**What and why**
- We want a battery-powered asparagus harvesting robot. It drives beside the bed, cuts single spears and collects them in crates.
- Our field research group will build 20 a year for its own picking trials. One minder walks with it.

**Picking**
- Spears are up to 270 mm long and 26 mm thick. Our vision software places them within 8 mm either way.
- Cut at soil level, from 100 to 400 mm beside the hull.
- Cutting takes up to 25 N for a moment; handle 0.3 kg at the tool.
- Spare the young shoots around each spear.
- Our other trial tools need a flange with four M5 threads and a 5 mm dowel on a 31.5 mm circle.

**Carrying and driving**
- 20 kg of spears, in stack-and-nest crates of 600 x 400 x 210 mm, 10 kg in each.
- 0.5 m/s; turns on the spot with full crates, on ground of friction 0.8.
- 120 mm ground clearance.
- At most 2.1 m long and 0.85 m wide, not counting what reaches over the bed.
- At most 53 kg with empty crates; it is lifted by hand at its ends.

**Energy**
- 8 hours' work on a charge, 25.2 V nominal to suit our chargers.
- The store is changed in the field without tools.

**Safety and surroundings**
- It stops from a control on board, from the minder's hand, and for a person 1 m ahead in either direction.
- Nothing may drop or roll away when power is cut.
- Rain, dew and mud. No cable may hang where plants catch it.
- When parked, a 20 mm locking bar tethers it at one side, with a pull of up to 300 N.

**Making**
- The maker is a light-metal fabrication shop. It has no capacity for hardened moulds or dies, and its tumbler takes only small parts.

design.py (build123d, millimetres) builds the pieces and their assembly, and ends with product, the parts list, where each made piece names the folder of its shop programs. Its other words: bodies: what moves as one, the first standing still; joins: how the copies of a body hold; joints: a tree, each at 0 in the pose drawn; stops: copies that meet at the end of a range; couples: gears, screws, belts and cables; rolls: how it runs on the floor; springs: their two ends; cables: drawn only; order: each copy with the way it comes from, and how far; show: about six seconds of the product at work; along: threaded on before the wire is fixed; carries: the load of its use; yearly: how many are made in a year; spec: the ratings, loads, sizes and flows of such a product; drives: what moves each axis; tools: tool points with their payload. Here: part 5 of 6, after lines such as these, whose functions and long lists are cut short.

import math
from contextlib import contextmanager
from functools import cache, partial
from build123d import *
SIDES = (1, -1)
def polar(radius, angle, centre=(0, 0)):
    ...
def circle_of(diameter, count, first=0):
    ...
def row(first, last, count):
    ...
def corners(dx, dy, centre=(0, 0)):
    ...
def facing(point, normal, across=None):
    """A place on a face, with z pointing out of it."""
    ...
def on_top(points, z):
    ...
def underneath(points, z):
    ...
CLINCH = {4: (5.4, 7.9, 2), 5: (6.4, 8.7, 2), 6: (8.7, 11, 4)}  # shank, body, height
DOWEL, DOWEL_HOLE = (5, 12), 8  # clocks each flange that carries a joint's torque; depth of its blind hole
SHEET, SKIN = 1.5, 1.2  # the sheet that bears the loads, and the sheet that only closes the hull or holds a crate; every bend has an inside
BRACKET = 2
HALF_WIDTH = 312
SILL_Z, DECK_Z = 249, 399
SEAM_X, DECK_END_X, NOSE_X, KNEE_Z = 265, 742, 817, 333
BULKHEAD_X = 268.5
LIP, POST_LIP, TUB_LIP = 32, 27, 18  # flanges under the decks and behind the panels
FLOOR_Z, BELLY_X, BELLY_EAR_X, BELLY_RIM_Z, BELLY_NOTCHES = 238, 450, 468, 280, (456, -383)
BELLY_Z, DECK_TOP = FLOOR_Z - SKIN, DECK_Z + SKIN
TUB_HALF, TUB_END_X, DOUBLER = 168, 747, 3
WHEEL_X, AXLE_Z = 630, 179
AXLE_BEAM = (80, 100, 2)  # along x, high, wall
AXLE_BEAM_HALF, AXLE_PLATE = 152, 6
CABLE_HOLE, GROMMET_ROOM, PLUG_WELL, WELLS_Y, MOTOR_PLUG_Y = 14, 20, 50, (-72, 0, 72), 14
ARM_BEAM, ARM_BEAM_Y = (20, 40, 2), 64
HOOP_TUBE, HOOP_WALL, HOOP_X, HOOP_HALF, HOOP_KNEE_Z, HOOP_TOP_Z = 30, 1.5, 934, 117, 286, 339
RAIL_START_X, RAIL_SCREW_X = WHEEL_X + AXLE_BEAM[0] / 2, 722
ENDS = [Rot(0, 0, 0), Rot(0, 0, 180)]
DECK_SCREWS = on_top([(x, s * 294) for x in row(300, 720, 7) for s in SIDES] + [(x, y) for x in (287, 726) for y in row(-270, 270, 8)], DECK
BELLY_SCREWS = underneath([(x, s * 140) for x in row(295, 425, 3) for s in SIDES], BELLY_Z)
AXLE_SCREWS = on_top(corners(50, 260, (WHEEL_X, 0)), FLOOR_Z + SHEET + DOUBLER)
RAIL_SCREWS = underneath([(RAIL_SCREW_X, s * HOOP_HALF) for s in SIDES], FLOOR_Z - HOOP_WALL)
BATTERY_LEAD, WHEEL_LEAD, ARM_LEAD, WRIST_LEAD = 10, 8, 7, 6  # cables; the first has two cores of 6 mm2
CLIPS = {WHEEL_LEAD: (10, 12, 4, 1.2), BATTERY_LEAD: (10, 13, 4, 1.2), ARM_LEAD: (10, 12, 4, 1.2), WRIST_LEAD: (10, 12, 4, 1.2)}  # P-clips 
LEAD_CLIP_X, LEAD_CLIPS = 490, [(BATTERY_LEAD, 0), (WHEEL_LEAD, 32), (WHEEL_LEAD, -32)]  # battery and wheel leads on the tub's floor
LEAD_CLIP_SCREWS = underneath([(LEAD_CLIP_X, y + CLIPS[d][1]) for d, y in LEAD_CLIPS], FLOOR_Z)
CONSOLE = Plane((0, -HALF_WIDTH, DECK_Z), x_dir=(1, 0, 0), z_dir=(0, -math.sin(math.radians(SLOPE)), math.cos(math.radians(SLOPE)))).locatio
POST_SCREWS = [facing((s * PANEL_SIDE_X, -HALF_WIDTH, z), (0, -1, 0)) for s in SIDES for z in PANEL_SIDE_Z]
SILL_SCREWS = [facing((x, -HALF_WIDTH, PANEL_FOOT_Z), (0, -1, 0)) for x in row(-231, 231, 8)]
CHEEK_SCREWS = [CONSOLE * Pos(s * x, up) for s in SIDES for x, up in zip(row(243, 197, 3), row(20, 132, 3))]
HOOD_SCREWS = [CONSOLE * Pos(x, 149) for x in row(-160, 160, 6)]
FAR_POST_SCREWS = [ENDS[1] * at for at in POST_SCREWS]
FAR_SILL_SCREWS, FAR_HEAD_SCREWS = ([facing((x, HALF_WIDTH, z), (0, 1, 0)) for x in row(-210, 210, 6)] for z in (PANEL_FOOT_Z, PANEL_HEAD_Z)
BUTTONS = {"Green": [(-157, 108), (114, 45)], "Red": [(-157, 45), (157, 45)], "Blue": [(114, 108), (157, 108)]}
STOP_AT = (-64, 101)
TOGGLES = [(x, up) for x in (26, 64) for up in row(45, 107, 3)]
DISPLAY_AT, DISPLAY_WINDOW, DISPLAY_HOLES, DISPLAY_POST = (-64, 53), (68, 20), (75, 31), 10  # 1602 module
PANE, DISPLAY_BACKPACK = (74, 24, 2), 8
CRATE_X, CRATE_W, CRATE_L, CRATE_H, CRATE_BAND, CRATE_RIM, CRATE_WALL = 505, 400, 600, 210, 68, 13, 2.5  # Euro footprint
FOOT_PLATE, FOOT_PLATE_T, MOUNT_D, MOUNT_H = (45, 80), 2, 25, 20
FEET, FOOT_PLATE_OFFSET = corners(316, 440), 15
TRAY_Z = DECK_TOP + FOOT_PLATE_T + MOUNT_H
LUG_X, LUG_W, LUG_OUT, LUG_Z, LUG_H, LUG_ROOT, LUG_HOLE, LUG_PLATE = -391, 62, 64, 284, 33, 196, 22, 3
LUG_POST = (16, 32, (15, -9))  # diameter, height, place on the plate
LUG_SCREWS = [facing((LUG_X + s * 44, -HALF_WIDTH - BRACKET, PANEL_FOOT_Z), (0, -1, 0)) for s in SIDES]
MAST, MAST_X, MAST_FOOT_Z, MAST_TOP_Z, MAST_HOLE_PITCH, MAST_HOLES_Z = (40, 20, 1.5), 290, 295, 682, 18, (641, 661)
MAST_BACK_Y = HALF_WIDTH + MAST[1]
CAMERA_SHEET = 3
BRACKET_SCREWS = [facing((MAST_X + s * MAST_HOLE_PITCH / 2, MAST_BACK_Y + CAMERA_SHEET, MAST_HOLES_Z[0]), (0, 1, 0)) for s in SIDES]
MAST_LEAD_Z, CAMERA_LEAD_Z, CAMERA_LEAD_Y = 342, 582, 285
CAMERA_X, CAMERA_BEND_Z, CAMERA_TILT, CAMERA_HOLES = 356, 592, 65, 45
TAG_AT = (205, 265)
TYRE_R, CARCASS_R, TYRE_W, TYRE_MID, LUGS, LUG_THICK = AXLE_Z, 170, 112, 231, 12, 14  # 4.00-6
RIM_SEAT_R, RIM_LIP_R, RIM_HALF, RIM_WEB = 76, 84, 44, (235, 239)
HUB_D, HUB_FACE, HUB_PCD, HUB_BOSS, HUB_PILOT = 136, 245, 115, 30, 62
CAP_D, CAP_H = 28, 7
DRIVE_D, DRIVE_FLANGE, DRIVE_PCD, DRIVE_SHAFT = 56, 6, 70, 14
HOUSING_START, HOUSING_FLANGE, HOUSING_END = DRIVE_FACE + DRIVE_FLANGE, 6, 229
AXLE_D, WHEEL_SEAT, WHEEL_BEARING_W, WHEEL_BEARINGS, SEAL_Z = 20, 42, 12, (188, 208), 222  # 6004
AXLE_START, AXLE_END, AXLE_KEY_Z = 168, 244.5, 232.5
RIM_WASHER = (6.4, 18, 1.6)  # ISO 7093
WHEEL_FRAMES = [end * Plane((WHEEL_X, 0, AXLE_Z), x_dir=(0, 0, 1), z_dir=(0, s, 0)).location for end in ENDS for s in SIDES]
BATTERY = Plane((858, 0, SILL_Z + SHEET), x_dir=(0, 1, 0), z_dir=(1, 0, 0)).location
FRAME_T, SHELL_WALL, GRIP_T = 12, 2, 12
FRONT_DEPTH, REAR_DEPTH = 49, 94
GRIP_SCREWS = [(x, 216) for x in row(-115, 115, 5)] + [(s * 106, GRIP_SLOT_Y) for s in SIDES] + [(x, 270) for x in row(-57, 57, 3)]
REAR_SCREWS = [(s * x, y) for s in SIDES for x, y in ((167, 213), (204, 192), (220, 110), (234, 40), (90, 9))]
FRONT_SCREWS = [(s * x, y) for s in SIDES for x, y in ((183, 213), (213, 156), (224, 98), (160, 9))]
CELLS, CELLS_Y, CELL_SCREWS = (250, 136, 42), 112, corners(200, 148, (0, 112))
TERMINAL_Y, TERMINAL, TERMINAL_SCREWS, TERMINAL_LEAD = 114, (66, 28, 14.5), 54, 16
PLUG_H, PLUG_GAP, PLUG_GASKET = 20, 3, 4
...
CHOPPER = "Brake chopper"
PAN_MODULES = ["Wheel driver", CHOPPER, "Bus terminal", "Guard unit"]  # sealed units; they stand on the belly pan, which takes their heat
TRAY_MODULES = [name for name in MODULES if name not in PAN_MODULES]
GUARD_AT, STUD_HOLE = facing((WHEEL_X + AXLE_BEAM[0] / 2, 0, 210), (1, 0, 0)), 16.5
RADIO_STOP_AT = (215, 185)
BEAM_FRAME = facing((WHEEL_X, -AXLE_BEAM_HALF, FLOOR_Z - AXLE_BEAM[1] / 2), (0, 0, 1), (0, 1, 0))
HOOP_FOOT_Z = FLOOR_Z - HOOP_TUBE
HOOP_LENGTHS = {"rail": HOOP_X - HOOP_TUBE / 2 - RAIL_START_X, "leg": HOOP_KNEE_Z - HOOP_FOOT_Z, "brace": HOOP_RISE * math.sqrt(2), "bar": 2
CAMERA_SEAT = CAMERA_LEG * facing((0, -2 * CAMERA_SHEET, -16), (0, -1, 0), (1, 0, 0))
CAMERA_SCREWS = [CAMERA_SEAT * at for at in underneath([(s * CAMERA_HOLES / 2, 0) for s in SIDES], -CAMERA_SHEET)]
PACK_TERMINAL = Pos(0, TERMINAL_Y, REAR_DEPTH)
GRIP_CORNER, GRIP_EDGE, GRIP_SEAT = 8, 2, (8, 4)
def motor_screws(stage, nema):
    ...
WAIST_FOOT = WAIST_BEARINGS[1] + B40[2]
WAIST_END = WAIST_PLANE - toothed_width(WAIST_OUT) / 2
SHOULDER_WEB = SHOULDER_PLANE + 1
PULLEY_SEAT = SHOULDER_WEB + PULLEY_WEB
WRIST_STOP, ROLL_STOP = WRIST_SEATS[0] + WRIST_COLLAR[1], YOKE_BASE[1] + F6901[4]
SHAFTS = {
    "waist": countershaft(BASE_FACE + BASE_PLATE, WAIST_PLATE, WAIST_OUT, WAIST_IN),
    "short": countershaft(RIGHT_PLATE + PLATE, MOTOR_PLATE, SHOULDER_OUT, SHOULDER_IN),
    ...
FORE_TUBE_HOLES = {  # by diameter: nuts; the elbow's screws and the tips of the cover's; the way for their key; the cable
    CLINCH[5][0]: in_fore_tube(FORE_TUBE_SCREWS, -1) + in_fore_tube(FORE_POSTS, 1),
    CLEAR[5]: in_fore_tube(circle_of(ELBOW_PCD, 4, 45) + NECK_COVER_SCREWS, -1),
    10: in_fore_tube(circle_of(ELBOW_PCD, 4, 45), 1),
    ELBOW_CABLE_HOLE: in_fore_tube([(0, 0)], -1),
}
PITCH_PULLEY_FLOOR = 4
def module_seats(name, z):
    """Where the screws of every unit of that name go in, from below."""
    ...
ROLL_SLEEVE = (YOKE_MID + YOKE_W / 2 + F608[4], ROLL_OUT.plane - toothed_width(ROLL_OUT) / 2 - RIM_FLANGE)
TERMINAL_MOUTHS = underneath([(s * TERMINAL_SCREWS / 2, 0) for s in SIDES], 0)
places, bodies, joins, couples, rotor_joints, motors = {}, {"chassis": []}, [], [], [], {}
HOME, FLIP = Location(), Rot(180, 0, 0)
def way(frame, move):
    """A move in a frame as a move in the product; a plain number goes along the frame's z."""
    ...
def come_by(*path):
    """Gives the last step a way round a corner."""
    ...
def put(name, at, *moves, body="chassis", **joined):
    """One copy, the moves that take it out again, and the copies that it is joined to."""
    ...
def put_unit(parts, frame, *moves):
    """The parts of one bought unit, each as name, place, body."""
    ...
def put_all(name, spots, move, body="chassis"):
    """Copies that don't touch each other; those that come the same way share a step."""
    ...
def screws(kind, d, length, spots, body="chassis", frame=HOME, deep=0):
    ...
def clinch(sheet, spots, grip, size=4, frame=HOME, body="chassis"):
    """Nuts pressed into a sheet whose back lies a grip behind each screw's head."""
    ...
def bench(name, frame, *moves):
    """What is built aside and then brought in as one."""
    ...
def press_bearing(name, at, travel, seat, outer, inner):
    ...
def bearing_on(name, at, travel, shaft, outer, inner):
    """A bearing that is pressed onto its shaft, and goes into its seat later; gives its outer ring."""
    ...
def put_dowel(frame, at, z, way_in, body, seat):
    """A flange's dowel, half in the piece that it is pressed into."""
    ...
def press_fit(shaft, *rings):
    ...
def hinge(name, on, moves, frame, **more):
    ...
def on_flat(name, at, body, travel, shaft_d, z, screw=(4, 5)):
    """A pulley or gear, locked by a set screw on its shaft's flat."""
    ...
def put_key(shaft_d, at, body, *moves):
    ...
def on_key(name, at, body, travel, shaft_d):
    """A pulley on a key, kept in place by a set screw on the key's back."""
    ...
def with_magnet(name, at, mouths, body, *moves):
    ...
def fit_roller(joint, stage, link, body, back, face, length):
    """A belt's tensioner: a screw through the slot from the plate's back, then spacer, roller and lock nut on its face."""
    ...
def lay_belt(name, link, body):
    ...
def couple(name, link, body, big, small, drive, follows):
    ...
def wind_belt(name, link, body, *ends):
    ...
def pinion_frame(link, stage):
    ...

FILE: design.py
def screw_motor(nema, link, body, stage, face, far):
    """The two screws nearest the countershaft hold a motor loosely. The far two go in when the belt is on and tight; then all four are locked, and a key passes the belt at each."""
    spots = sorted(motor_screws(stage, nema), key=partial(math.dist, stage.at), reverse=far)[:2]
    kind, length, plate = ("Button", 10, PLATE) if nema == NEMA23 else ("Cap", 8, FORE_PLATE)
    screws(kind, MOTOR_SCREW[nema], length, on_top(spots, face + plate), body, link)


def motor_frame(link, stage, face):
    return link * Pos(*stage.pinion, face) * Rot(0, 0, MOTOR_SEATS[stage][1])


def fit_motor(joint, name, nema, link, body, stage, face):
    """A stepper that has taken its pinion on the bench, on the back of its plate."""
    rotor, shaft = f"{joint} rotor", pinion_frame(link, stage)
    with bench(f"{joint} motor with pinion", link, -35):
        motors[joint] = put_unit([(name, motor_frame(link, stage, face), body), (f"{name} shaft", shaft * Pos(0, 0, face), rotor)], link)
        pinion = on_flat("Motor pinion" if nema == NEMA23 else "Wrist motor pinion", shaft * Pos(0, 0, stage.plane), rotor, 25, nema[3], hub_screw(stage))
    screw_motor(nema, link, body, stage, face, False)
    return pinion


def fit_countershaft(joint, kind, link, carrier, stage, *moves):
    """A main countershaft with its pinion and both bearings; gives the pinion."""
    body, frame, (_, start, top) = f"{joint} countershaft", pinion_frame(link, stage), SHAFTS[kind][0][1]
    with bench(body, link, *moves):
        shaft = put(f"{kind.capitalize()} countershaft", frame, body=body)
        pinion = on_key("Shoulder pinion" if stage is SHOULDER_OUT else "Output pinion", frame * Pos(0, 0, stage.plane), body, -40, COUNTER_D)
        bearing_on("Countershaft bearing", frame * Pos(0, 0, start) * FLIP, 10, shaft, carrier, body)
        bearing_on("Countershaft bearing", frame * Pos(0, 0, top), 30, shaft, carrier, body)
    return pinion


def first_stage(joint, link, body, stage, face, pinion):
    counter = f"{joint} countershaft"
    pulley = on_key(f"Pulley {stage.big}", link * Pos(*stage.at, stage.plane) * Rot(0, 0, stage.turn), counter, 25, F608[0])
    wind_belt(f"{joint.capitalize()} motor belt", link, body, pulley, pinion, counter, f"{joint} rotor")
    screw_motor(NEMA23, link, body, stage, face, True)


def fit_clip(link, body, face, outward, d, at, heading):
    frame = link * Pos(*at, face) * Rot(0, 0, heading) * (HOME if outward > 0 else FLIP)
    put(f"Cable clip {d}", frame, 15, body=body)
    screws("Button", CLIPS[d][2], 8, [Pos(CLIPS[d][1], 0, 2 * CLIPS[d][3])], body, frame)


def fit_bushes(name, frame, body, shaft):
    for z, way_out in zip(BUSHES[name][2], (-1, 1)):
        put(name, frame * Pos(0, 0, z), way_out * 2 * BUSH_L, body=body, press=shaft)


def clamshell(link, body, halves, spots, seat, *moves):
    for name, side in zip(halves, (-1, 1)):
        put(name, link, (0, side * 105, 0), *moves, body=body)
        screws("Button", 4, 8, underneath([(x, y) for x, y in spots if y * side > 0], seat - WELL_FLOOR), body, link)


def build_hull():
    bulkheads = []
    for k, end in enumerate(ENDS):
        with bench(f"bulkhead {k + 1}", end, *[(60, 0, 0)][:k]):
            bulkheads.append(put("Bulkhead", end))
            clinch(bulkheads[k], [at for at in DECK_SCREWS if at.position.X < BULKHEAD_X + LIP and abs(at.position.Y) < HALF_WIDTH - LIP], SKIN + SHEET, frame=end)
            clinch(bulkheads[k], [at for at in POST_SCREWS + FAR_POST_SCREWS if at.position.X > 0], 2 * SHEET, frame=end)
        if k == 0:
            beams = [put("Arm beam", Pos(-BULKHEAD_X, WAIST_Y + s * ARM_BEAM_Y, WAIST_Z - BASE_FACE + ARM_BEAM[1] / 2), (-20, 0, 0), weld=bulkheads[0]) for s in SIDES]
    joins.extend([beam, bulkheads[1], "weld"] for beam in beams)
    put("Stop post", Pos(0, WAIST_Y + ARM_BEAM_Y, WAIST_Z - BASE_FACE + ARM_BEAM[1]), 20, weld=beams[0])
    cheeks = []
    for name, bulkhead, spots in zip(("Right cheek", "Left cheek"), bulkheads, (CHEEK_SCREWS[:3], CHEEK_SCREWS[3:])):
        with bench(name.lower(), HOME, 60):
            cheeks.append(put(name, HOME, weld=bulkhead))
            clinch(cheeks[-1], spots, 2 * SHEET)
    with bench("console hood", HOME, (0, 70, 0)):
        hood = put("Console hood", HOME, weld=cheeks)
        clinch(hood, HOOD_SCREWS, SHEET + SKIN)
    with bench("centre deck", HOME, 130):
        clinch(put("Centre deck", HOME, weld=[*bulkheads, hood]), FAR_HEAD_SCREWS, SHEET + SKIN)
    for k, (end, bulkhead, special) in enumerate(zip(ENDS, bulkheads, ("Mast side", "Lug side"))):
        with bench(f"tub {k + 1}", end, (60, 0, 0)):
            tub = put("Tub", end, weld=bulkhead)
            clinch(tub, BELLY_SCREWS, SKIN + SHEET, frame=end)
        with bench(f"end wall {k + 1}", end, 170):
            wall = put("End wall", end, weld=tub)
            clinch(wall, [at for at in DECK_SCREWS if at.position.X > DECK_END_X - LIP and abs(at.position.Y) < HALF_WIDTH - LIP], 2 * SKIN, frame=end)
        sides = []
        for name, s in ((special, 1), ("End side", -1)):
            with bench(f"{name.lower()} {k + 1}", end, (0, s * 110, 0)):
                sides.append(put(name, end, weld=[bulkhead, wall]))
                clinch(sides[-1], [at for at in DECK_SCREWS if s * at.position.Y > HALF_WIDTH - LIP], SKIN + SHEET, frame=end)
        put("Shelf", end, (30, 0, 0), weld=sides)
    with bench("mast", HOME, (0, 30, 0)):
        mast = put("Mast", facing((MAST_X, HALF_WIDTH + MAST[1] / 2, MAST_FOOT_Z), (0, 1, 0), (0, 0, 1)), weld="Mast side-1")
        clinch(mast, BRACKET_SCREWS, CAMERA_SHEET + MAST[2], 5)
        come_by((0, -3, 0), (0, 0, 50))
    with bench("lug", HOME, (0, -30, 0)):
        lug = Pos(LUG_X, -HALF_WIDTH, LUG_Z)
        plate = put("Lug plate", lug, weld="Lug side-1")
        put("Lug box", lug, -20, weld=plate)
        put("Lug post", lug * Pos(*LUG_POST[2], LUG_PLATE), 20, weld=plate)


def fit_out_hull():
    put("Camera grommet", facing((MAST_X, MAST_BACK_Y, CAMERA_LEAD_Z), (0, 1, 0)), 10, snap="Mast-1")
    put("Camera grommet", facing((MAST_X, HALF_WIDTH - SHEET, MAST_LEAD_Z), (0, -1, 0)), 10, snap="Mast side-1")
    for k, end in enumerate(ENDS):
        for s in SIDES:
            put("Camera grommet" if (k, s) == (0, 1) else "Blind grommet", end * facing((BULKHEAD_X, s * CAMERA_LEAD_Y, MAST_LEAD_Z), (-1, 0, 0)), 10, snap=f"Bulkhead-{k + 1}")
        for (d, y), screw in zip(LEAD_CLIPS, LEAD_CLIP_SCREWS):
            put(f"Cable clip {d}", end * Pos(LEAD_CLIP_X, y, FLOOR_Z + SHEET) * Rot(0, 0, 90), 15)
            screws("Button", 4, 10, [screw], frame=end)
            put("Lock nut M4", end * screw * Pos(0, 0, -SHEET - 2 * CLIPS[d][3]) * FLIP, 10)
        for guide in GUIDES:
            put("Pack guide", end * guide, (0, 50, 0))
            screws("Tapping", 3.9, 13, GUIDE_MOUTHS, frame=end * guide)
    put("Deck upstand", Pos(0, WAIST_Y, DECK_Z), 15, glue="Centre deck-1")

def build_hoop(k, end, beam):
    with bench(f"hoop {k + 1}", end, (30, 0, 0)):
        corners_at = []
        for s in SIDES:
            leg = end * facing((HOOP_X, s * HOOP_HALF, HOOP_FOOT_Z), (s, 0, 0), (0, 0, 1))
            corners_at.append((leg, leg * Pos(HOOP_LENGTHS["leg"], 0) * Rot(0, 0, 45)))
        bar = put("Hoop bar", corners_at[0][1] * Pos(HOOP_LENGTHS["brace"], 0) * Rot(0, 0, 45))
        for s, (leg, brace) in zip(SIDES, corners_at):
            previous = put("Hoop brace", brace, (-20, 0, 0), weld=bar)
            previous = put("Hoop leg", leg, (-20, 0, 0), weld=previous)
            put("Hoop rail", end * Pos(RAIL_START_X, s * HOOP_HALF, FLOOR_Z - HOOP_TUBE / 2), (-20, 0, 0), weld=[previous, beam])


def build_wheel(name, frame):
    with bench(f"{name} drive", frame, 150):
        housing = put("Wheel housing", frame)
        inner = press_bearing("Wheel bearing", frame * Pos(0, 0, WHEEL_BEARINGS[0]), -45, housing, "chassis", name)
        axle = put("Axle", frame, -90, body=name)
        put("Bearing spacer", frame * Pos(0, 0, WHEEL_BEARINGS[0] + WHEEL_BEARING_W), 50, body=name)
        outer = press_bearing("Wheel bearing", frame * Pos(0, 0, WHEEL_BEARINGS[1]), 45, housing, "chassis", name)
        press_fit(axle, inner, outer)
        put("Wheel seal", frame * Pos(0, 0, SEAL_Z), 30, press=housing)
        motors[name] = put_unit([("Gear motor", frame, "chassis"), ("Gear motor shaft", frame, name)], frame, -30)
    screws("Cap", 5, 20, on_top(circle_of(DRIVE_PCD, 4, 45), HOUSING_START + HOUSING_FLANGE), frame=frame)
    put_key(AXLE_D, frame * Pos(0, 0, AXLE_KEY_Z), name, 25)
    with bench(name, frame, 70):
        tyre, _ = put_unit([(part, frame * Pos(0, 0, TYRE_MID), name) for part in ("Tyre", "Rim")], frame)
        put("Wheel hub", frame, 60, body=name)
        put_all("Rim washer", [frame * at for at in underneath(circle_of(HUB_PCD, 5), RIM_WEB[0])], 10, name)
        screws("Button", 6, 12, underneath(circle_of(HUB_PCD, 5), RIM_WEB[0] - RIM_WASHER[2]), name, frame)
    put("Axle cap", frame * Pos(0, 0, HUB_FACE), 35, body=name)
    screws("Sunk", 8, 20, [Pos(0, 0, HUB_FACE + CAP_H)], name, frame)
    return tyre


WHEELS = dict(zip(("front left wheel", "front right wheel", "rear right wheel", "rear left wheel"), WHEEL_FRAMES))
tyres = {}


def build_axle(k, end):
    with bench(f"axle {k + 1}", end, -200):
        beam = put("Axle beam", end * BEAM_FRAME)
        clinch(beam, AXLE_SCREWS, DOUBLER + SHEET + AXLE_BEAM[2], 6, end)
        pair = list(WHEELS.items())[2 * k:2 * k + 2]
        for _, frame in pair:
            put("Axle plate", frame * Pos(0, 0, AXLE_BEAM_HALF), 20, weld=beam)
        build_hoop(k, end, beam)
        put("Guard sensor", end * GUARD_AT, 15)
        put("Tag nut", end * GUARD_AT * Pos(0, 0, -AXLE_BEAM[2]) * FLIP)
        come_by(way(end, (-38, 0, 0)), (0, 0, 60))
        tyres.update({name: build_wheel(name, frame) for name, frame in pair})
    for n, (at, screw) in enumerate(zip((HOME, Pos(0, 0, DOUBLER) * FLIP), RAIL_SCREWS)):
        with bench(f"doubler {2 * k + n + 1}", end, 20, (-45, 0, 0), 200):
            clinch(put("Tub doubler", end * Pos(0, 0, FLOOR_Z + SHEET) * at), [screw], HOOP_WALL + SHEET + DOUBLER, 6, end)
    screws("Button", 6, 12, AXLE_SCREWS, frame=end)
    screws("Button", 6, 10, RAIL_SCREWS, frame=end, deep=HOOP_TUBE)


SENSOR_BACKS = {  # each sensor is screwed in to its gap and set with thread locker
    "waist": WAIST_END - SENSOR_GAP - SENSOR_L,
    "shoulder": SHOULDER_WEB - SENSOR_GAP - SENSOR_L,
    "elbow": LINK_PLANE - PULLEY_WEB / 2 - SENSOR_GAP - SENSOR_L,
    "pitch": YOKE_MID - YOKE_W / 2 - SENSOR_GAP - PITCH_SENSOR_L,
}


def build_waist():
    top = BASE_FACE + BASE_PLATE
    with bench("waist", WAIST, 170):
        put("Base plate", WAIST * Pos(0, 0, BASE_FACE))
        put("Home sensor", WAIST * Pos(*WAIST_SENSOR, SENSOR_BACKS["waist"]), -25)
        housing = put("Waist housing", WAIST, -12)
        screws("Cap", 5, 12, underneath(circle_of(WAIST_HOUSING_PCD, 4, 45), BASE_FACE - 6), frame=WAIST)
        rings = [press_bearing("Waist bearing", WAIST * Pos(0, 0, z), travel, housing, "chassis", "turret") for z, travel in zip(WAIST_BEARINGS, (-12, 15))]
        shaft = put("Waist shaft", WAIST, -65, body="turret")
        press_fit(shaft, *rings)
        put_dowel(WAIST, TURNTABLE_DOWEL, WAIST_FLANGE[0], -1, "turret", shaft)
        put_dowel(WAIST, WAIST_PULLEY_DOWEL, WAIST_END, 1, "turret", shaft)
        fit_bushes("Waist cable bush", WAIST, "turret", shaft)
        put("Waist shim", WAIST * Pos(0, 0, WAIST_FOOT), 15, body="turret")
        with bench("waist belt on its pulleys", WAIST, 30):
            pulley = with_magnet("Waist pulley", WAIST * Pos(0, 0, WAIST_PLANE), WAIST_MAGNET, "turret")
            pinion = fit_countershaft("waist", "waist", WAIST, "chassis", WAIST_OUT, (-20, 0, 0))
            lay_belt("Waist belt", WAIST, "chassis")
        couple("Waist belt", WAIST, "chassis", pulley, pinion, "waist", "waist countershaft")
        screws("Cap", 4, 16, on_top(circle_of(WAIST_END_PCD, 6), WAIST_END + PULLEY_WEB), "turret", WAIST)
        fit_roller("waist", WAIST_OUT, WAIST, "chassis", BASE_FACE, top, 35)
        put_all("Waist spacer", [WAIST * at for at in on_top(WAIST_SPACERS, top)], 25)
        screws("Button", 5, 16, underneath(WAIST_SPACERS, BASE_FACE), frame=WAIST)
        with bench("waist motor", WAIST, 150):
            put("Waist motor plate", WAIST * Pos(0, 0, WAIST_PLATE))
            pinion = fit_motor("waist", "Waist motor", NEMA23, WAIST, "chassis", WAIST_IN, WAIST_PLATE)
        screws("Button", 5, 12, on_top(WAIST_SPACERS, WAIST_PLATE + PLATE), frame=WAIST)
        fit_clip(WAIST, "chassis", WAIST_PLATE + PLATE, 1, *WAIST_CLIP)
        first_stage("waist", WAIST, "chassis", WAIST_IN, WAIST_PLATE, pinion)
    screws("Cap", 6, 10, underneath(BASE_SCREWS, BASE_FACE - ARM_BEAM[2]), frame=WAIST, deep=ARM_BEAM[1])


def build_column():
    table, seat = Pos(0, WAIST_Y, TURNTABLE_Z), TURNTABLE_T
    with bench("column", HOME, 30):
        plate = put("Turntable", table, body="turret")
        put("Stop pin", table * Pos(*STOP_PIN_AT, seat - STOP_PIN[1]), -10, body="turret", press=plate)
        with bench("column with its dowels", HOME, 20):
            column = put("Column", SHOULDER * Pos(0, 0, COLUMN_FACES[0]), body="turret")
            press_fit(column, *put_all("Column dowel", [table * at for at in on_top(COLUMN_DOWELS, seat - COLUMN_DOWEL[1] / 2)], -20, "turret"))
        screws("Cap", 6, 25, underneath(COLUMN_SCREWS, 0), "turret", table)
        put("Column lid", SHOULDER * Pos(0, 0, COLUMN_BACK), 10, body="turret")
        screws("Button", 3, 8, on_top(COLUMN_LID_SCREWS, COLUMN_BACK + SHEET), "turret", SHOULDER)
    screws("Cap", 6, 20, on_top(circle_of(WAIST_FLANGE_PCD, 4, 45), seat), "turret", table)
    put("Turntable cover", Pos(0, WAIST_Y), 300, body="turret")
    screws("Button", 4, 12, on_top(SKIRT_SCREWS, seat + WELL_FLOOR), "turret", table)


def build_upper_arm():
    """It is built up on its right plate; the left one goes on last, and comes off again by hand."""
    arm, top, low = "upper arm", RIGHT_PLATE + PLATE, LEFT_PLATE + PLATE
    joints, stages = ((SHOULDER, "turret"), (FORE, "forearm")), {"shoulder": SHOULDER_IN, "elbow": ELBOW_IN}
    with bench(arm, UPPER, -20):
        plate = put("Right arm plate", UPPER * Pos(0, 0, RIGHT_PLATE), body=arm)
        rings = [press_bearing("Joint bearing", frame * Pos(0, 0, JOINT_SEATS[1]) * FLIP, -12, plate, arm, body) for frame, body in joints]
        put("Home sensor", UPPER * Pos(*SHOULDER_SENSOR, SENSOR_BACKS["shoulder"]), -25, body=arm)
        with bench("link tube", UPPER, -20):
            tube = put("Link tube", UPPER * Pos(LINK_TUBE_X[0], LINK_TUBE_Y, low + LONG_SPACER / 2), body=arm)
            for at in on_top(LINK_SCREWS, top) + underneath(LINK_SCREWS, LEFT_PLATE):
                nut, nearer_end = UPPER * at * Pos(0, 0, -PLATE - LINK_TUBE[2]) * FLIP, math.copysign(20, at.position.X - sum(LINK_TUBE_X) / 2)
                put("Clinch nut M5", nut, 3, (nearer_end, 0, 0), body=arm, press=tube)
        press_fit(plate, *put_all("Link dowel", [UPPER * at for at in on_top(LINK_DOWELS, LEFT_PLATE)], 55, arm))
        screws("Button", 5, 10, on_top(LINK_SCREWS, top), arm, UPPER)
        with bench("shoulder shaft", UPPER, 70):
            shafts = [put("Shoulder shaft", SHOULDER, body="turret")]
            put_dowel(SHOULDER, SHOULDER_PULLEY_DOWEL, PULLEY_SEAT, -1, "turret", shafts[0])
            put_dowel(SHOULDER, SHOULDER_DOWEL, COLUMN_FACES[0], 1, "turret", shafts[0])
            pulley = with_magnet("Shoulder pulley", SHOULDER * Pos(0, 0, SHOULDER_PLANE), SHOULDER_MAGNET, "turret", -90)
            screws("Cap", 5, 16, underneath(circle_of(SHOULDER_PCD, 4), SHOULDER_WEB), "turret", SHOULDER)
        with bench("elbow shaft", FORE, 70):
            shafts.append(put("Elbow shaft", FORE, body="forearm"))
            put("Elbow V-ring", FORE * Pos(0, 0, ELBOW_SEAL_Z) * FLIP, 80, body="forearm", press=shafts[1])
        put_dowel(FORE, ELBOW_DOWEL, INNER_PLATE + FORE_PLATE - DOWEL[1] / 2, 1, "forearm", shafts[1])
        for shaft, ring in zip(shafts, rings):
            press_fit(shaft, ring)
        pinion = fit_countershaft("shoulder", "short", UPPER, arm, SHOULDER_OUT, 40)
        wind_belt("Shoulder belt", UPPER, arm, pulley, pinion, "shoulder", "shoulder countershaft")
        fit_roller("shoulder", SHOULDER_OUT, UPPER, arm, RIGHT_PLATE, top, 45)
        put_all("Motor spacer", [UPPER * at for at in on_top(REAR_SPACERS, top)], 40, arm)
        with bench("arm motors", UPPER, 150):
            put("Arm motor plate", UPPER * Pos(0, 0, MOTOR_PLATE), body=arm)
            pinions = [fit_motor(joint, "Arm motor", NEMA23, UPPER, arm, stage, MOTOR_PLATE) for joint, stage in stages.items()]
        put_all("Arm spacer", [UPPER * at for at in on_top(REAR_SPACERS, low)], -90, arm)
        screws("Button", 5, 50, on_top(REAR_SPACERS, MOTOR_PLATE + PLATE), arm, UPPER)
        put_key(JOINT_D, FORE * Pos(0, 0, LINK_PLANE), "forearm")
        with bench("elbow belt on its pulleys", UPPER, -150):
            pulley = with_magnet("Elbow pulley", FORE * Pos(0, 0, LINK_PLANE), ELBOW_MAGNET, "forearm")
            pinion = fit_countershaft("elbow", "long", UPPER, arm, ELBOW_OUT, (-20, 0, 0))
            lay_belt("Elbow belt", UPPER, arm)
        couple("Elbow belt", UPPER, arm, pulley, pinion, "elbow", "elbow countershaft")
        with bench("left arm plate", UPPER, -90):
            plate = put("Left arm plate", UPPER * Pos(0, 0, LEFT_PLATE), body=arm)
            for frame, body in joints:
                press_bearing("Joint bearing", frame * Pos(0, 0, JOINT_SEATS[0]), -12, plate, arm, body)
            put("Home sensor", UPPER * Pos(*ELBOW_SENSOR, SENSOR_BACKS["elbow"]), -25, body=arm)
            fit_roller("elbow", ELBOW_OUT, UPPER, arm, LEFT_PLATE, low, 40)
        screws("Button", 5, 12, underneath(REAR_SPACERS, LEFT_PLATE), arm, UPPER)
        screws("Button", 5, 10, underneath(LINK_SCREWS, LEFT_PLATE), arm, UPPER)
        for shaft, (frame, body) in zip(shafts, joints):
            put("Joint shim", frame * Pos(0, 0, JOINT_SEATS[0] - SHIM), -10, body=body)
            put("Circlip", frame * Pos(0, 0, JOINT_SEATS[0] - SHIM - CLIP_T), -10, body=body, snap=shaft)
        for name, shaft, (frame, body) in zip(("Shoulder cable bush", "Elbow cable bush"), shafts, joints):
            fit_bushes(name, frame, body, shaft)
        for clip in ARM_CLIPS:
            fit_clip(UPPER, arm, LEFT_PLATE, -1, *clip)
        for (joint, stage), pinion in zip(stages.items(), pinions):
            first_stage(joint, UPPER, arm, stage, MOTOR_PLATE, pinion)
        clamshell(UPPER, arm, ("Bottom shoulder cover", "Top shoulder cover"), SHOULDER_COVER_SCREWS, LEFT_PLATE)
        put("Shoulder V-ring", SHOULDER * Pos(0, 0, SHOULDER_SEAL_Z) * FLIP, -15, body="turret", press=shafts[0])
    screws("Cap", 6, 25, on_top(circle_of(SHOULDER_PCD, 4, 45), COLUMN_FACES[1]), "turret", SHOULDER)


ROLL_INPUT = FORE * Pos(FOREARM, 0) * Rot(0, 0, ROLL_OUT.turn)


def fore_bearings(frame, shaft, body):
    bearing_on("Forearm bearing", frame * Pos(0, 0, WRIST_SEATS[0]) * FLIP, 8, shaft, "forearm", body)
    bearing_on("Forearm bearing", frame * Pos(0, 0, WRIST_SEATS[1]), 8, shaft, "forearm", body)


def build_wrist():
    with bench("wrist", FORE):
        yoke = put("Wrist yoke", WRIST, body="wrist")
        put("Home magnet", WRIST * PITCH_MAGNET[0] * Pos(0, 0, -MAGNET[1]), 6, body="wrist", glue=yoke)
        press_bearing("Wrist bearing", TOOL * Pos(0, 0, MITRE_BACK), -10, yoke, "wrist", "tool")
        collar_seat, gear_seat = (WRIST * turn * Pos(0, 0, -YOKE_W / 2 - F608[4]) for turn in (HOME, FLIP))
        press_bearing("Pitch bearing", gear_seat, -10, yoke, "wrist", "wrist shaft")
        put("Roll bearing sleeve", TOOL * Pos(0, 0, MITRE_BACK + F6901[2]), 40, body="tool")
        ring = press_bearing("Wrist bearing", TOOL * Pos(0, 0, ROLL_STOP) * FLIP, -10, yoke, "wrist", "tool")
        shaft = put("Roll shaft", TOOL, 50, body="tool", press=ring)
        put_dowel(TOOL, FLANGE_DOWEL, FLANGE_Z[1], 1, "tool", shaft)
        driven = on_flat("Mitre gear", TOOL, "tool", -35, WRIST_D, MITRE_SCREW, (3, 4))
        driver = put("Mitre gear", ROLL_INPUT * Pos(0, 0, YOKE_MID + MITRE_Z), (0, 30, 0), body="wrist shaft")
        with bench("wrist shaft with its bearing", ROLL_INPUT, -85):  # a sleeve on the bearing's flange presses both into the yoke, so no force passes the balls
            shaft = put("Wrist shaft", ROLL_INPUT, body="wrist shaft")
            ring = bearing_on("Pitch bearing", collar_seat, 80, shaft, "wrist", "wrist shaft")
        press_fit(yoke, ring)
        screws("Set", 3, 4, [facing((WRIST_D / 2 - FLAT + 4, 0, YOKE_MID + MITRE_Z + MITRE_SCREW), (1, 0, 0))], "wrist shaft", ROLL_INPUT)
        for turn in CASE_HALVES:
            put("Gear case", WRIST * turn, (0, 40, 0), body="wrist")
            screws("Button", 3, 8, [at * Pos(0, 0, CASE_LID) for at in CASE_SCREWS], "wrist", WRIST * turn, deep=CASE_R / 2)
        pitch_pulley = put("Pitch pulley", WRIST * Pos(0, 0, PITCH_OUT.plane - YOKE_MID), 35, body="wrist")
        screws("Cap", 3, 8, on_top(YOKE_SCREWS, YOKE_W / 2 + PITCH_PULLEY_FLOOR), "wrist", WRIST)
        put("Wrist sleeve", ROLL_INPUT * Pos(0, 0, ROLL_SLEEVE[0]), 35, body="wrist shaft")
        roll_pulley = on_flat("Roll pulley", ROLL_INPUT * Pos(0, 0, ROLL_OUT.plane), "wrist shaft", 20, WRIST_D, 0)
        fore_bearings(ROLL_INPUT, shaft, "wrist shaft")
    couples.append({"follows": "wrist shaft", "drive": "tool roll", "ratio": -1, "between": [driver, driven]})
    rotor_joints.append(hinge("wrist shaft", "wrist", "wrist shaft", WRIST))
    return pitch_pulley, roll_pulley


def build_forearm():
    arm, top, motor_pinions, pulleys, pinions = "forearm", INNER_PLATE + FORE_PLATE, {}, {}, {}
    drives = {"roll": (ROLL_OUT, ROLL_IN, INNER_PLATE, HOME), "pitch": (PITCH_OUT, PITCH_IN, PITCH_PLATE, FLIP)}
    with bench("inner forearm plate", FORE, 80):
        put("Inner forearm plate", FORE * Pos(0, 0, INNER_PLATE), body=arm)
        put("Pitch sensor", FORE * Pos(*PITCH_SENSOR, SENSOR_BACKS["pitch"]), -20, body=arm)
        motor_pinions["roll"] = fit_motor("roll", "Wrist motor", NEMA17, FORE, arm, ROLL_IN, INNER_PLATE)
        put_all("Pitch motor post", [FORE * at for at in on_top(PITCH_POSTS, top)], 25, arm)
        with bench("pitch motor", FORE, 100):
            put("Pitch motor plate", FORE * Pos(0, 0, PITCH_PLATE), body=arm)
            motor_pinions["pitch"] = fit_motor("pitch", "Pitch motor", NEMA17, FORE, arm, PITCH_IN, PITCH_PLATE)
        screws("Button", 5, 35, on_top(PITCH_POSTS, PITCH_PLATE + FORE_PLATE), arm, FORE)
        put_all("Lock nut M5", [FORE * at for at in underneath(PITCH_POSTS, INNER_PLATE)], 15, arm)
        put_all("Forearm spacer", [FORE * at for at in on_top(FORE_SPACERS, top)], 50, arm)
        screws("Button", 5, 12, underneath(FORE_SPACERS, INNER_PLATE), arm, FORE)
        with bench("forearm tube", FORE, 20):
            frame = FORE * Pos(FORE_TUBE_X[0], 0, top + FORE_TUBE[1] / 2)
            tube = put("Forearm tube", frame, body=arm)
            for at in FORE_TUBE_HOLES[CLINCH[5][0]][::-1]:
                put("Clinch nut M5", frame * at * Pos(0, 0, -FORE_TUBE[2]) * FLIP, 6, (50, 0, 0), body=arm, press=tube)
        screws("Button", 5, 10, underneath(FORE_TUBE_SCREWS, INNER_PLATE), arm, FORE)
    put("Elbow clamp plate", FORE * Pos(0, 0, top + FORE_TUBE[2]), 2, (-50, 0, 0), 80, body=arm)
    screws("Cap", 5, 16, on_top(circle_of(ELBOW_PCD, 4, 45), top + FORE_TUBE[2] + ELBOW_CLAMP[1]), arm, FORE, FORE_TUBE[1])
    put("Wrist shim", FORE * Pos(FOREARM, 0, top), 10, body=arm)
    for joint in drives:
        lay_belt(f"{joint.capitalize()} motor belt", FORE, arm)
    with bench("wrist belts on their pulleys", FORE, 85):
        pitch_pulley, roll_pulley = build_wrist()
        for joint, (output, first, _, hub) in drives.items():
            body, frame = f"{joint} countershaft", pinion_frame(FORE, output)
            with bench(body, FORE, (-20, 0, 0)):
                shaft = put("Forearm countershaft", frame, body=body)
                pulleys[joint] = on_flat("Pulley 64", frame * Pos(0, 0, first.plane), body, -50, WRIST_D, hub_screw(first))
                pinions[joint] = on_flat(f"{joint.capitalize()} pinion", frame * Pos(0, 0, output.plane) * hub, body, 40 if hub is HOME else -40, WRIST_D, hub_screw(output))
                fore_bearings(frame, shaft, body)
            lay_belt(f"{joint.capitalize()} belt", FORE, arm)
    couple("Pitch belt", FORE, arm, pitch_pulley, pinions["pitch"], "wrist pitch", "pitch countershaft")
    couple("Roll belt", FORE, arm, roll_pulley, pinions["roll"], "wrist shaft", "roll countershaft")
    put_all("Forearm post", [FORE * at for at in on_top(FORE_POSTS, FORE_TUBE_TOP)], 35, arm)
    with bench("outer forearm plate", FORE, 45):
        put("Outer forearm plate", FORE * Pos(0, 0, OUTER_PLATE), body=arm)
        for joint, stage, length in (("pitch", PITCH_OUT, 40), ("roll", ROLL_OUT, 25)):
            fit_roller(joint, stage, FORE, arm, OUTER_PLATE + FORE_PLATE, OUTER_PLATE, length)
    screws("Button", 5, 12, on_top(FORE_SPACERS, OUTER_PLATE + FORE_PLATE), arm, FORE)
    screws("Button", 5, 45, on_top(FORE_POSTS, OUTER_PLATE + FORE_PLATE), arm, FORE)
    for joint, (_, first, face, _) in drives.items():
        couple(f"{joint.capitalize()} motor belt", FORE, arm, pulleys[joint], motor_pinions[joint], f"{joint} countershaft", f"{joint} rotor")
        screw_motor(NEMA17, FORE, arm, first, face, True)


DOOR = TOOL * Pos(*DOOR_AXIS)


def build_tool():
    put("Chute", TOOL, 20, body="tool")
    screws("Button", 5, 12, on_top(circle_of(FLANGE_PCD, 4, 45), CHUTE_HEAD), "tool", TOOL)
    with bench("door", DOOR, (-12, 0, 0), 260):
        put("Door", DOOR, body="door")
        put("Door spring", DOOR * Pos(0, 0, SPRING_Z), -10, body="tool")
    put("Door pin", DOOR * Pos(0, 0, DOOR_PIN_Z[0]), 260, body="tool")
    screws("Tapping", 4.2, 9.5, [Pos(0, 0, HINGE_LUGS[1][1])], "tool", DOOR)
    for at in BRUSHES:
        put("Floor brush", TOOL * at, 10, body="tool")
        screws("Tapping", 2.9, 9.5, BRUSH_SCREWS, "tool", TOOL * at)
    put("Blade", TOOL * Pos(0, 0, CHUTE_END), 10, body="tool")
    screws("Tapping", 2.9, 9.5, on_top(BLADE_SCREWS, CHUTE_END + BLADE_T), "tool", TOOL)


def close_covers():
    clamshell(FORE, "forearm", ("Inner neck cover", "Outer neck cover"), NECK_COVER_SCREWS, INNER_PLATE)
    clamshell(FORE, "forearm", ("Inner elbow cover", "Outer elbow cover"), ELBOW_COVER_SCREWS, INNER_PLATE, (-400, 0, 0))
    clamshell(UPPER, "upper arm", ("Bottom link cover", "Top link cover"), LINK_COVER_SCREWS, LEFT_PLATE)
    screws("Button", 4, 8, on_top([LINK_SCREW], RIGHT_PLATE + PLATE + WELL_FLOOR), "upper arm", UPPER)
    for name, s in (("Far column cover", 1), ("Near column cover", -1)):
        put(name, SHOULDER, (s * 60, 0, 0), body="turret")
        screws("Button", 4, 12, [facing((s * COLUMN_COVER_HALF, y, COLUMN_MID), (s, 0, 0)) for y in COLUMN_COVER_SCREWS], "turret", SHOULDER)

def build_belly():
    for name, at in (("Radio tag", TAG_AT), ("Radio stop", RADIO_STOP_AT)):
        put(name, Pos(*at, DECK_Z), 15)
        put("Tag nut", Pos(*at, DECK_Z - SKIN) * FLIP, 15)
    with bench("belly", HOME, -70):
        pan = put("Belly pan", HOME)
        clinch(pan, SILL_SCREWS + FAR_SILL_SCREWS, SHEET + SKIN)
        clinch(pan, LUG_SCREWS, BRACKET + SHEET + SKIN, 5)
        for name in PAN_MODULES:
            put_all(name, on_top(MODULES[name][4], FLOOR_Z), 45)
            screws("Button", 3, 6, module_seats(name, BELLY_Z))
        put_all("Electronics mount", on_top(E_FEET, FLOOR_Z), 45)
        screws("Button", 4, 6, underneath(E_FEET, BELLY_Z))
        with bench("electronics", HOME, 45):
            tray = put("Electronics tray", Pos(0, 0, E_TRAY_Z))
            posts = [p for at in BOARDS.values() for p in corners(*BOARD_HOLES, at)]
            press_fit(tray, *put_all("Board standoff", on_top(posts, E_TRAY_Z), -10))
            for name, at in BOARDS.items():
                put(name, Pos(*at, E_TRAY_Z + STANDOFF), 20)
            screws("Button", 3, 6, on_top(posts, E_TRAY_Z + STANDOFF + BOARD_T))
            for name in TRAY_MODULES:
                put_all(name, on_top(MODULES[name][4], E_TRAY_Z + SHEET), 40)
                screws("Button", 3, 6, module_seats(name, E_TRAY_Z))
        screws("Button", 4, 6, on_top(E_FEET, E_TRAY_Z + SHEET))
    screws("Button", 4, 6, [end * at for end in ENDS for at in BELLY_SCREWS])
    screws("Button", 5, 8, LUG_SCREWS)


def build_camera():
    with bench("camera", HOME, (0, 30, 0)):
        put("Camera bracket", HOME)
        put("Camera", CAMERA_SEAT, 30)
        screws("Button", 3, 6, CAMERA_SCREWS)
    put("Lead cover", HOME, (0, 45, 0))
    screws("Button", 5, 10, BRACKET_SCREWS, frame=Pos(0, SHEET))


def build_console():
    behind = lambda at: at * Pos(0, 0, -SHEET) * FLIP
    with bench("console", HOME, (0, -120, 0)):
        panel = put("Console panel", HOME)
        put("Display pane", behind(CONSOLE * Pos(*DISPLAY_AT)), 10, glue=panel)
        for body, cap, spots in [(f"{colour} button", f"{colour} button cap", spots) for colour, spots in BUTTONS.items()] + [("Stop button", "Stop button head", [STOP_AT])]:
            for at in (CONSOLE * Pos(*p) for p in spots):
                put_unit([(body, at, "chassis"), (cap, at, "chassis")], at, 50)
                put("Button nut", behind(at), 50)
        put_all("Toggle switch", [CONSOLE * Pos(*p) for p in TOGGLES], -32)
        put_all("Toggle nut", [CONSOLE * Pos(*p) for p in TOGGLES], 32)
        posts = [CONSOLE * Pos(*p) for p in corners(*DISPLAY_HOLES, DISPLAY_AT)]
        screws("Button", 3, 16, posts)
        put_all("Display spacer", [behind(at) for at in posts], 20)
        put("Display", CONSOLE * Pos(*DISPLAY_AT, -SHEET - DISPLAY_POST), -25)
        put_all("Nut M3", [behind(at) * Pos(0, 0, DISPLAY_POST + 1.6) for at in posts], 10)
    screws("Button", 4, 6, POST_SCREWS + SILL_SCREWS + CHEEK_SCREWS + HOOD_SCREWS)
    put("Far panel", HOME, (0, 3, 0), -160)
    screws("Button", 4, 6, FAR_POST_SCREWS + FAR_SILL_SCREWS + FAR_HEAD_SCREWS, frame=Pos(0, SKIN - SHEET))


def build_deck(k, end):
    socket_at = facing((DECK_END_X, 0, PLUG_Z), (1, 0, 0), (0, 1, 0))
    with bench(f"blade plug {k + 1}", end * socket_at, 20):
        terminal = put("Blade terminal", end * socket_at)
        put("Terminal gasket", end * socket_at * facing((0, PLUG_H / 2, PLUG_MID), (0, 1, 0), (1, 0, 0)), 25, glue=terminal)
    screws("Button", 4, 8, [Pos(0, 0, -SKIN) * at for at in TERMINAL_MOUTHS], frame=end * socket_at)
    come_by(way(end, (-45, 0, 0)), way(end, 60))
    feet = [(CRATE_X + x, y) for x, y in FEET]
    with bench(f"deck {k + 1}", end, 40):
        put("Deck", end)
        put_all("Foot plate", [end * Pos(x, y, DECK_TOP) * Rot(0, 0, 0 if y > 0 else 180) for x, y in feet], 10)
        put_all("Tray mount", [end * at for at in on_top(feet, TRAY_Z - MOUNT_H)], 10)
        screws("Button", 6, 10, underneath(feet, DECK_Z), frame=end)
        tray = put("Crate tray", end * Pos(CRATE_X, 0, TRAY_Z), 20)
        screws("Button", 6, 8, on_top(feet, TRAY_Z + SKIN), frame=end)
    screws("Button", 4, 6, DECK_SCREWS, frame=end)
    return tray


def build_battery(k, end):
    front, rear = (end * BATTERY * turn * Pos(0, 0, FRAME_T / 2) for turn in (HOME, Rot(0, 180, 0)))
    with bench(f"battery {k + 1}", end, 160):
        put("Battery frame", front * Pos(0, 0, -FRAME_T), rests=f"Shelf-{k + 1}")
        put("Cell block", rear, 20)
        screws("Button", 5, 20, on_top(CELL_SCREWS, 0), frame=front)
        with bench(f"rear shell {k + 1}", rear, 60):
            put("Rear shell", rear)
            socket_at = rear * PACK_TERMINAL
            put("Pack terminal", socket_at, 15)
            screws("Button", 4, 8, [Pos(0, 0, -SHELL_WALL) * at for at in TERMINAL_MOUTHS], frame=socket_at)
        screws("Tapping", 3.5, 13, on_top(REAR_SCREWS, SHELL_WALL), frame=rear)
        put("Front shell", front, 15)
        screws("Tapping", 3.5, 13, on_top(FRONT_SCREWS, SHELL_WALL), frame=front)
        put("Front grip", front * Pos(0, 0, SHELL_WALL), 55)
        put("Rear grip", rear * Pos(0, 0, SHELL_WALL), 60)
        screws("Tapping", 3.9, 32, on_top(GRIP_SCREWS, SHELL_WALL + GRIP_T - GRIP_SEAT[1]), frame=rear)


def build():
    build_hull()
    fit_out_hull()
    for k, end in enumerate(ENDS):
        build_axle(k, end)
    build_waist()
    build_column()
    build_upper_arm()
    build_forearm()
    close_covers()
    build_tool()
    build_belly()
    build_camera()
    build_console()
    for k, end in enumerate(ENDS):
        tray = build_deck(k, end)
        build_battery(k, end)
        put("Crate", Pos((end * Pos(CRATE_X, 0)).position.X, 0, TRAY_Z + SKIN), 60, rests=tray)


build()


# ================================================================ cables
# Each cable has all the cores of what it serves. The arm's bus is torsion-rated robot cable with a pair for power, a pair for CAN and a core for the brakes' supply;
# it runs from motor to motor, and each Hall sensor is plugged into its own joint's motor. It is threaded with bare crimp contacts, which then snap into their plugs.
# The plugs are not drawn
cables = []


def on(body, frame, *points):
    return [(body, (frame * Pos(*point)).position) for point in points]


def fixed(*points):
    return on("chassis", HOME, *points)


def run(d, corners_of, widest=6):
    """Body, point and direction along straight legs; each corner is rounded as widely as its legs allow, up to so many diameters."""
    points = [point for _, point in corners_of]
    legs = [b - a for a, b in zip(points, points[1:])]
    need = [0, *(math.tan(math.radians(a.get_angle(b)) / 2) for a, b in zip(legs, legs[1:])), 0]
    through = [(corners_of[0][0], points[0], legs[0])]
    for k in range(1, len(legs)):
        radius = min(widest * d, *((legs[i].length - 1) / (need[i] + need[i + 1] + 1e-9) for i in (k - 1, k)))
        ends = [(corners_of[k][0], points[k] + s * leg.normalized() * radius * need[k], leg) for s, leg in ((-1, legs[k - 1]), (1, legs[k]))]
        through += ends[:2 if need[k] > 0.02 else 1]
    return through + [(corners_of[-1][0], points[-1], legs[-1])]


def coil(body, frame, way_out, radii, heights, end, turns):
    """From a joint's axis, left along way_out, by two equal bends to the first radius, and round: anticlockwise for positive turns."""
    bend, hand, start, count = radii[0] / (1 + math.sqrt(2)), math.copysign(1, turns), end - 360 * turns, round(4 * abs(turns))
    first, hub = start - 45 * hand, polar(radii[0] - bend, start)
    rows = [((0, 0, heights[0] - way_out * bend), (0, 0, way_out))]
    rows += [((*polar(bend, first + hand * (turn - 90), hub), heights[0]), (*polar(1, first + hand * turn), 0)) for turn in (0, 67.5)]
    rows += [((*polar(r, angle), z), (*polar(1, angle + 90 * hand), 0)) for r, z, angle in zip(*(row(*ends, count + 1) for ends in (radii, heights, (start, end))))]
    return [(body, (frame * Pos(*point)).position, Vector(way(frame, direction))) for point, direction in rows]


def backward(through):
    return [(body, point, -direction) for body, point, direction in through[::-1]]


def lay(d, through):
    cables.append({"d": d, "finish": "black rubber", "through": [[body, [round(v, 2) for v in point], [round(v, 3) for v in leg.normalized()]] for body, point, leg in through]})


def cable(d, corners_of, widest=6):
    lay(d, run(d, corners_of, widest))


def plug(name, k=0, side=1, along=0, height=305):
    """The last two corners of a cable that comes down onto a module's terminals or a board's edge."""
    if name in BOARDS:
        (x, y), half, top = BOARDS[name], BOARD[1] / 2 - 4, E_TRAY_Z + STANDOFF + BOARD_T
    else:
        (x, y), half, top = MODULES[name][4][k], MODULES[name][1] / 2, (FLOOR_Z if name in PAN_MODULES else E_TRAY_Z + SHEET) + MODULES[name][2] - 8
    return fixed((x + along, y + side * (half - 3), height), (x + along, y + side * (half - 3), top))


def through_clip(s, d, y):
    return fixed(*((s * (LEAD_CLIP_X + x), y, FLOOR_Z + SHEET + CLIPS[d][3] + d / 2) for x in (35, -35)))


def wire_hull():
    for k, (end, s) in enumerate(zip(ENDS, SIDES)):
        cable(BATTERY_LEAD, on("chassis", end * BATTERY, (0, TERMINAL_Y, -FRAME_T / 2 - CELLS[2]), (0, TERMINAL_Y, -FRAME_T / 2 - REAR_DEPTH)))
        leave = fixed((s * DECK_END_X, 0, PLUG_Z), (s * 660, 0, PLUG_Z)) + through_clip(s, BATTERY_LEAD, 0) + fixed((s * 400, 0, 308), (s * 330, -118, 308), (s * 255, -118, 308))
        cable(BATTERY_LEAD, leave + (fixed((-160, -118, 335), (80, -118, 335)) if k else fixed((215, -160, 335))) + plug("Battery combiner", along=s * 12, height=335))
        for side in SIDES:
            y, lane = side * MOTOR_PLUG_Y, 300 + 5 * side
            leave = fixed((s * WHEEL_X, y, AXLE_Z + DRIVE_D / 2 - 3), (s * WHEEL_X, y, 275), (s * 585, 2 * y, 275)) + through_clip(s, WHEEL_LEAD, side * LEAD_CLIPS[1][1]) + fixed((s * 330, -20 + 8 * side, lane))
            cable(WHEEL_LEAD, leave + (fixed((60, -20 + 8 * side, lane)) if k else []) + plug("Wheel driver", 1 - k, along=10 * side, height=lane))
        x, _, z = GUARD_AT.position
        guard = on("chassis", end, (x - 10, 0, z), (x - 24, 0, z), (x - 24, 0, 262), (560, -16, 262), (400, -16, 270))
        cable(3.5, guard + fixed((s * 250, -45, 286)) + plug("Guard unit", along=s * 30, height=286), 3.2)
    camera = on("chassis", CAMERA_SEAT, (-45, 0, 12), (MAST_X - CAMERA_X, 0, 12))
    mast = fixed(*((MAST_X, HALF_WIDTH + MAST[1] / 2, z) for z in (CAMERA_LEAD_Z, MAST_LEAD_Z)), (MAST_X, CAMERA_LEAD_Y, MAST_LEAD_Z))
    cable(3.5, camera + mast + fixed((200, CAMERA_LEAD_Y, MAST_LEAD_Z), (100, 200, 318), (100, -60, 318)) + plug("Computer", along=30, height=318), 3.2)
    cable(3.5, fixed((*TAG_AT, DECK_Z - 10), (*TAG_AT, 322), (110, 180, 322), (110, -50, 322)) + plug("Computer", along=15, height=322))
    cable(4, fixed((*RADIO_STOP_AT, DECK_Z - 10), (*RADIO_STOP_AT, 316), (120, -30, 316), (-60, -120, 326)) + plug("Safety relay", along=-25, height=326))


def wire_tray():
    """Each link: its diameter, and both ends as unit, copy, side, place along that side."""
    power = [(5, ("Battery combiner", 0, -1, x), ("Power board", 0, 1, x)) for x, _ in INLETS]
    for k, ((x, _), pole) in enumerate(zip(FUSE_PEGS, (-8, 8))):  # each wheel driver has its own fuse, pole and diode
        power += [(7, ("Power board", 0, -1, x), ("Contactor", 1, 1, pole)), (7, ("Contactor", 1, -1, pole + 6), ("Wheel driver", k, -1, -18)), (5, ("Wheel driver", k, 1, 20), (CHOPPER, 0, -1, 20 * k))]
    power += [(6, ("Power board", 0, -1, -14), ("Contactor", 0, -1, 0)), (6, ("Contactor", 0, 1, 10), ("Bus terminal", 0, -1, 20)), (4, ("Bus terminal", 0, 1, 20), (CHOPPER, 0, -1, -20))]
    supplies = [(4, ("Power board", 0, -1, -42), ("Converter", 0, -1, 0)), (3, ("Converter", 0, 1, 0), ("Computer", 0, -1, 20)), (3, ("Converter", 0, 1, -20), ("Controller board", 0, -1, 45)), (3, ("Converter", 0, -1, -20), ("Safety relay", 0, -1, -20))]
    stop_chain = [(3, ("Safety relay", 0, 1, 30), ("Contactor", 0, 1, -10)), (3, ("Safety relay", 0, -1, 30), ("Contactor", 1, -1, -14)),  # the two coils
                  (3, ("Safety relay", 0, 1, 10), ("Bus terminal", 0, -1, -20)), (3, ("Safety relay", 0, 1, -10), ("Controller board", 0, -1, 24)),  # the brakes' supply, and the report
                  (4, ("Safety relay", 0, 1, -40), ("Guard unit", 0, -1, -20))]  # the guard's supply and outputs
    can = [(3, ("Controller board", 0, 1, 45), ("Computer", 0, 1, -30)), (3, ("Controller board", 0, 1, 30), ("Bus terminal", 0, -1, 10))]
    chain = [(4, ("Bus terminal", 0, 1, 8), ("Wheel driver", 0, -1, 0)), (4, ("Wheel driver", 0, -1, 12), ("Wheel driver", 1, -1, 12))]  # CAN and the brakes' supply, to both wheel drivers
    for k, (d, a, b) in enumerate(power + supplies + stop_chain + can + chain):
        height = 312 + k % 3 * 5
        cable(d, plug(*a, height=height)[::-1] + plug(*b, height=height))
    devices = [(p, 36) for p in sum(BUTTONS.values(), [])] + [(p, 20 + SHEET) for p in TOGGLES] + [(DISPLAY_AT, SHEET + DISPLAY_POST + 1.6 + DISPLAY_BACKPACK)]
    own_ways = {TOGGLES[-1]: plug("Battery combiner", side=-1, along=-20, height=345), BUTTONS["Blue"][0]: plug("Safety relay", along=40, height=345)}  # on, and reset
    for k, (p, back) in enumerate(sorted(devices)):
        cable(3, on("chassis", CONSOLE, (*p, -back), (*p, -back - 30)) + own_ways.get(p, plug("Controller board", side=-1, along=5 * k - 50, height=345)))
    cable(4, on("chassis", CONSOLE, (*STOP_AT, -47), (*STOP_AT, -80)) + plug("Safety relay", height=340))


MOTOR_SOCKETS = {  # body, link, size, the plate's face, and whether it has a brake
    WAIST_IN: ("chassis", WAIST, NEMA23, WAIST_PLATE, True),
    SHOULDER_IN: ("upper arm", UPPER, NEMA23, MOTOR_PLATE, True),
    ELBOW_IN: ("upper arm", UPPER, NEMA23, MOTOR_PLATE, True),
    PITCH_IN: ("forearm", FORE, NEMA17, PITCH_PLATE, True),
    ROLL_IN: ("forearm", FORE, NEMA17, INNER_PLATE, False),
}


def motor_socket(stage, across, lead):
    """The last two corners of a cable that ends on a motor."""
    body, link, nema, face, brake = MOTOR_SOCKETS[stage]
    x, z = nema[0] / 2 + 3, -MOTOR_LENGTH[nema] - BRAKE_LENGTH * brake - DRIVER_LENGTH[nema] / 2
    return on(body, motor_frame(link, stage, face), (x + lead, across, z), (x, across, z))


def clip_height(d, face, outward):
    return face + outward * (CLIPS[d][3] + d / 2)
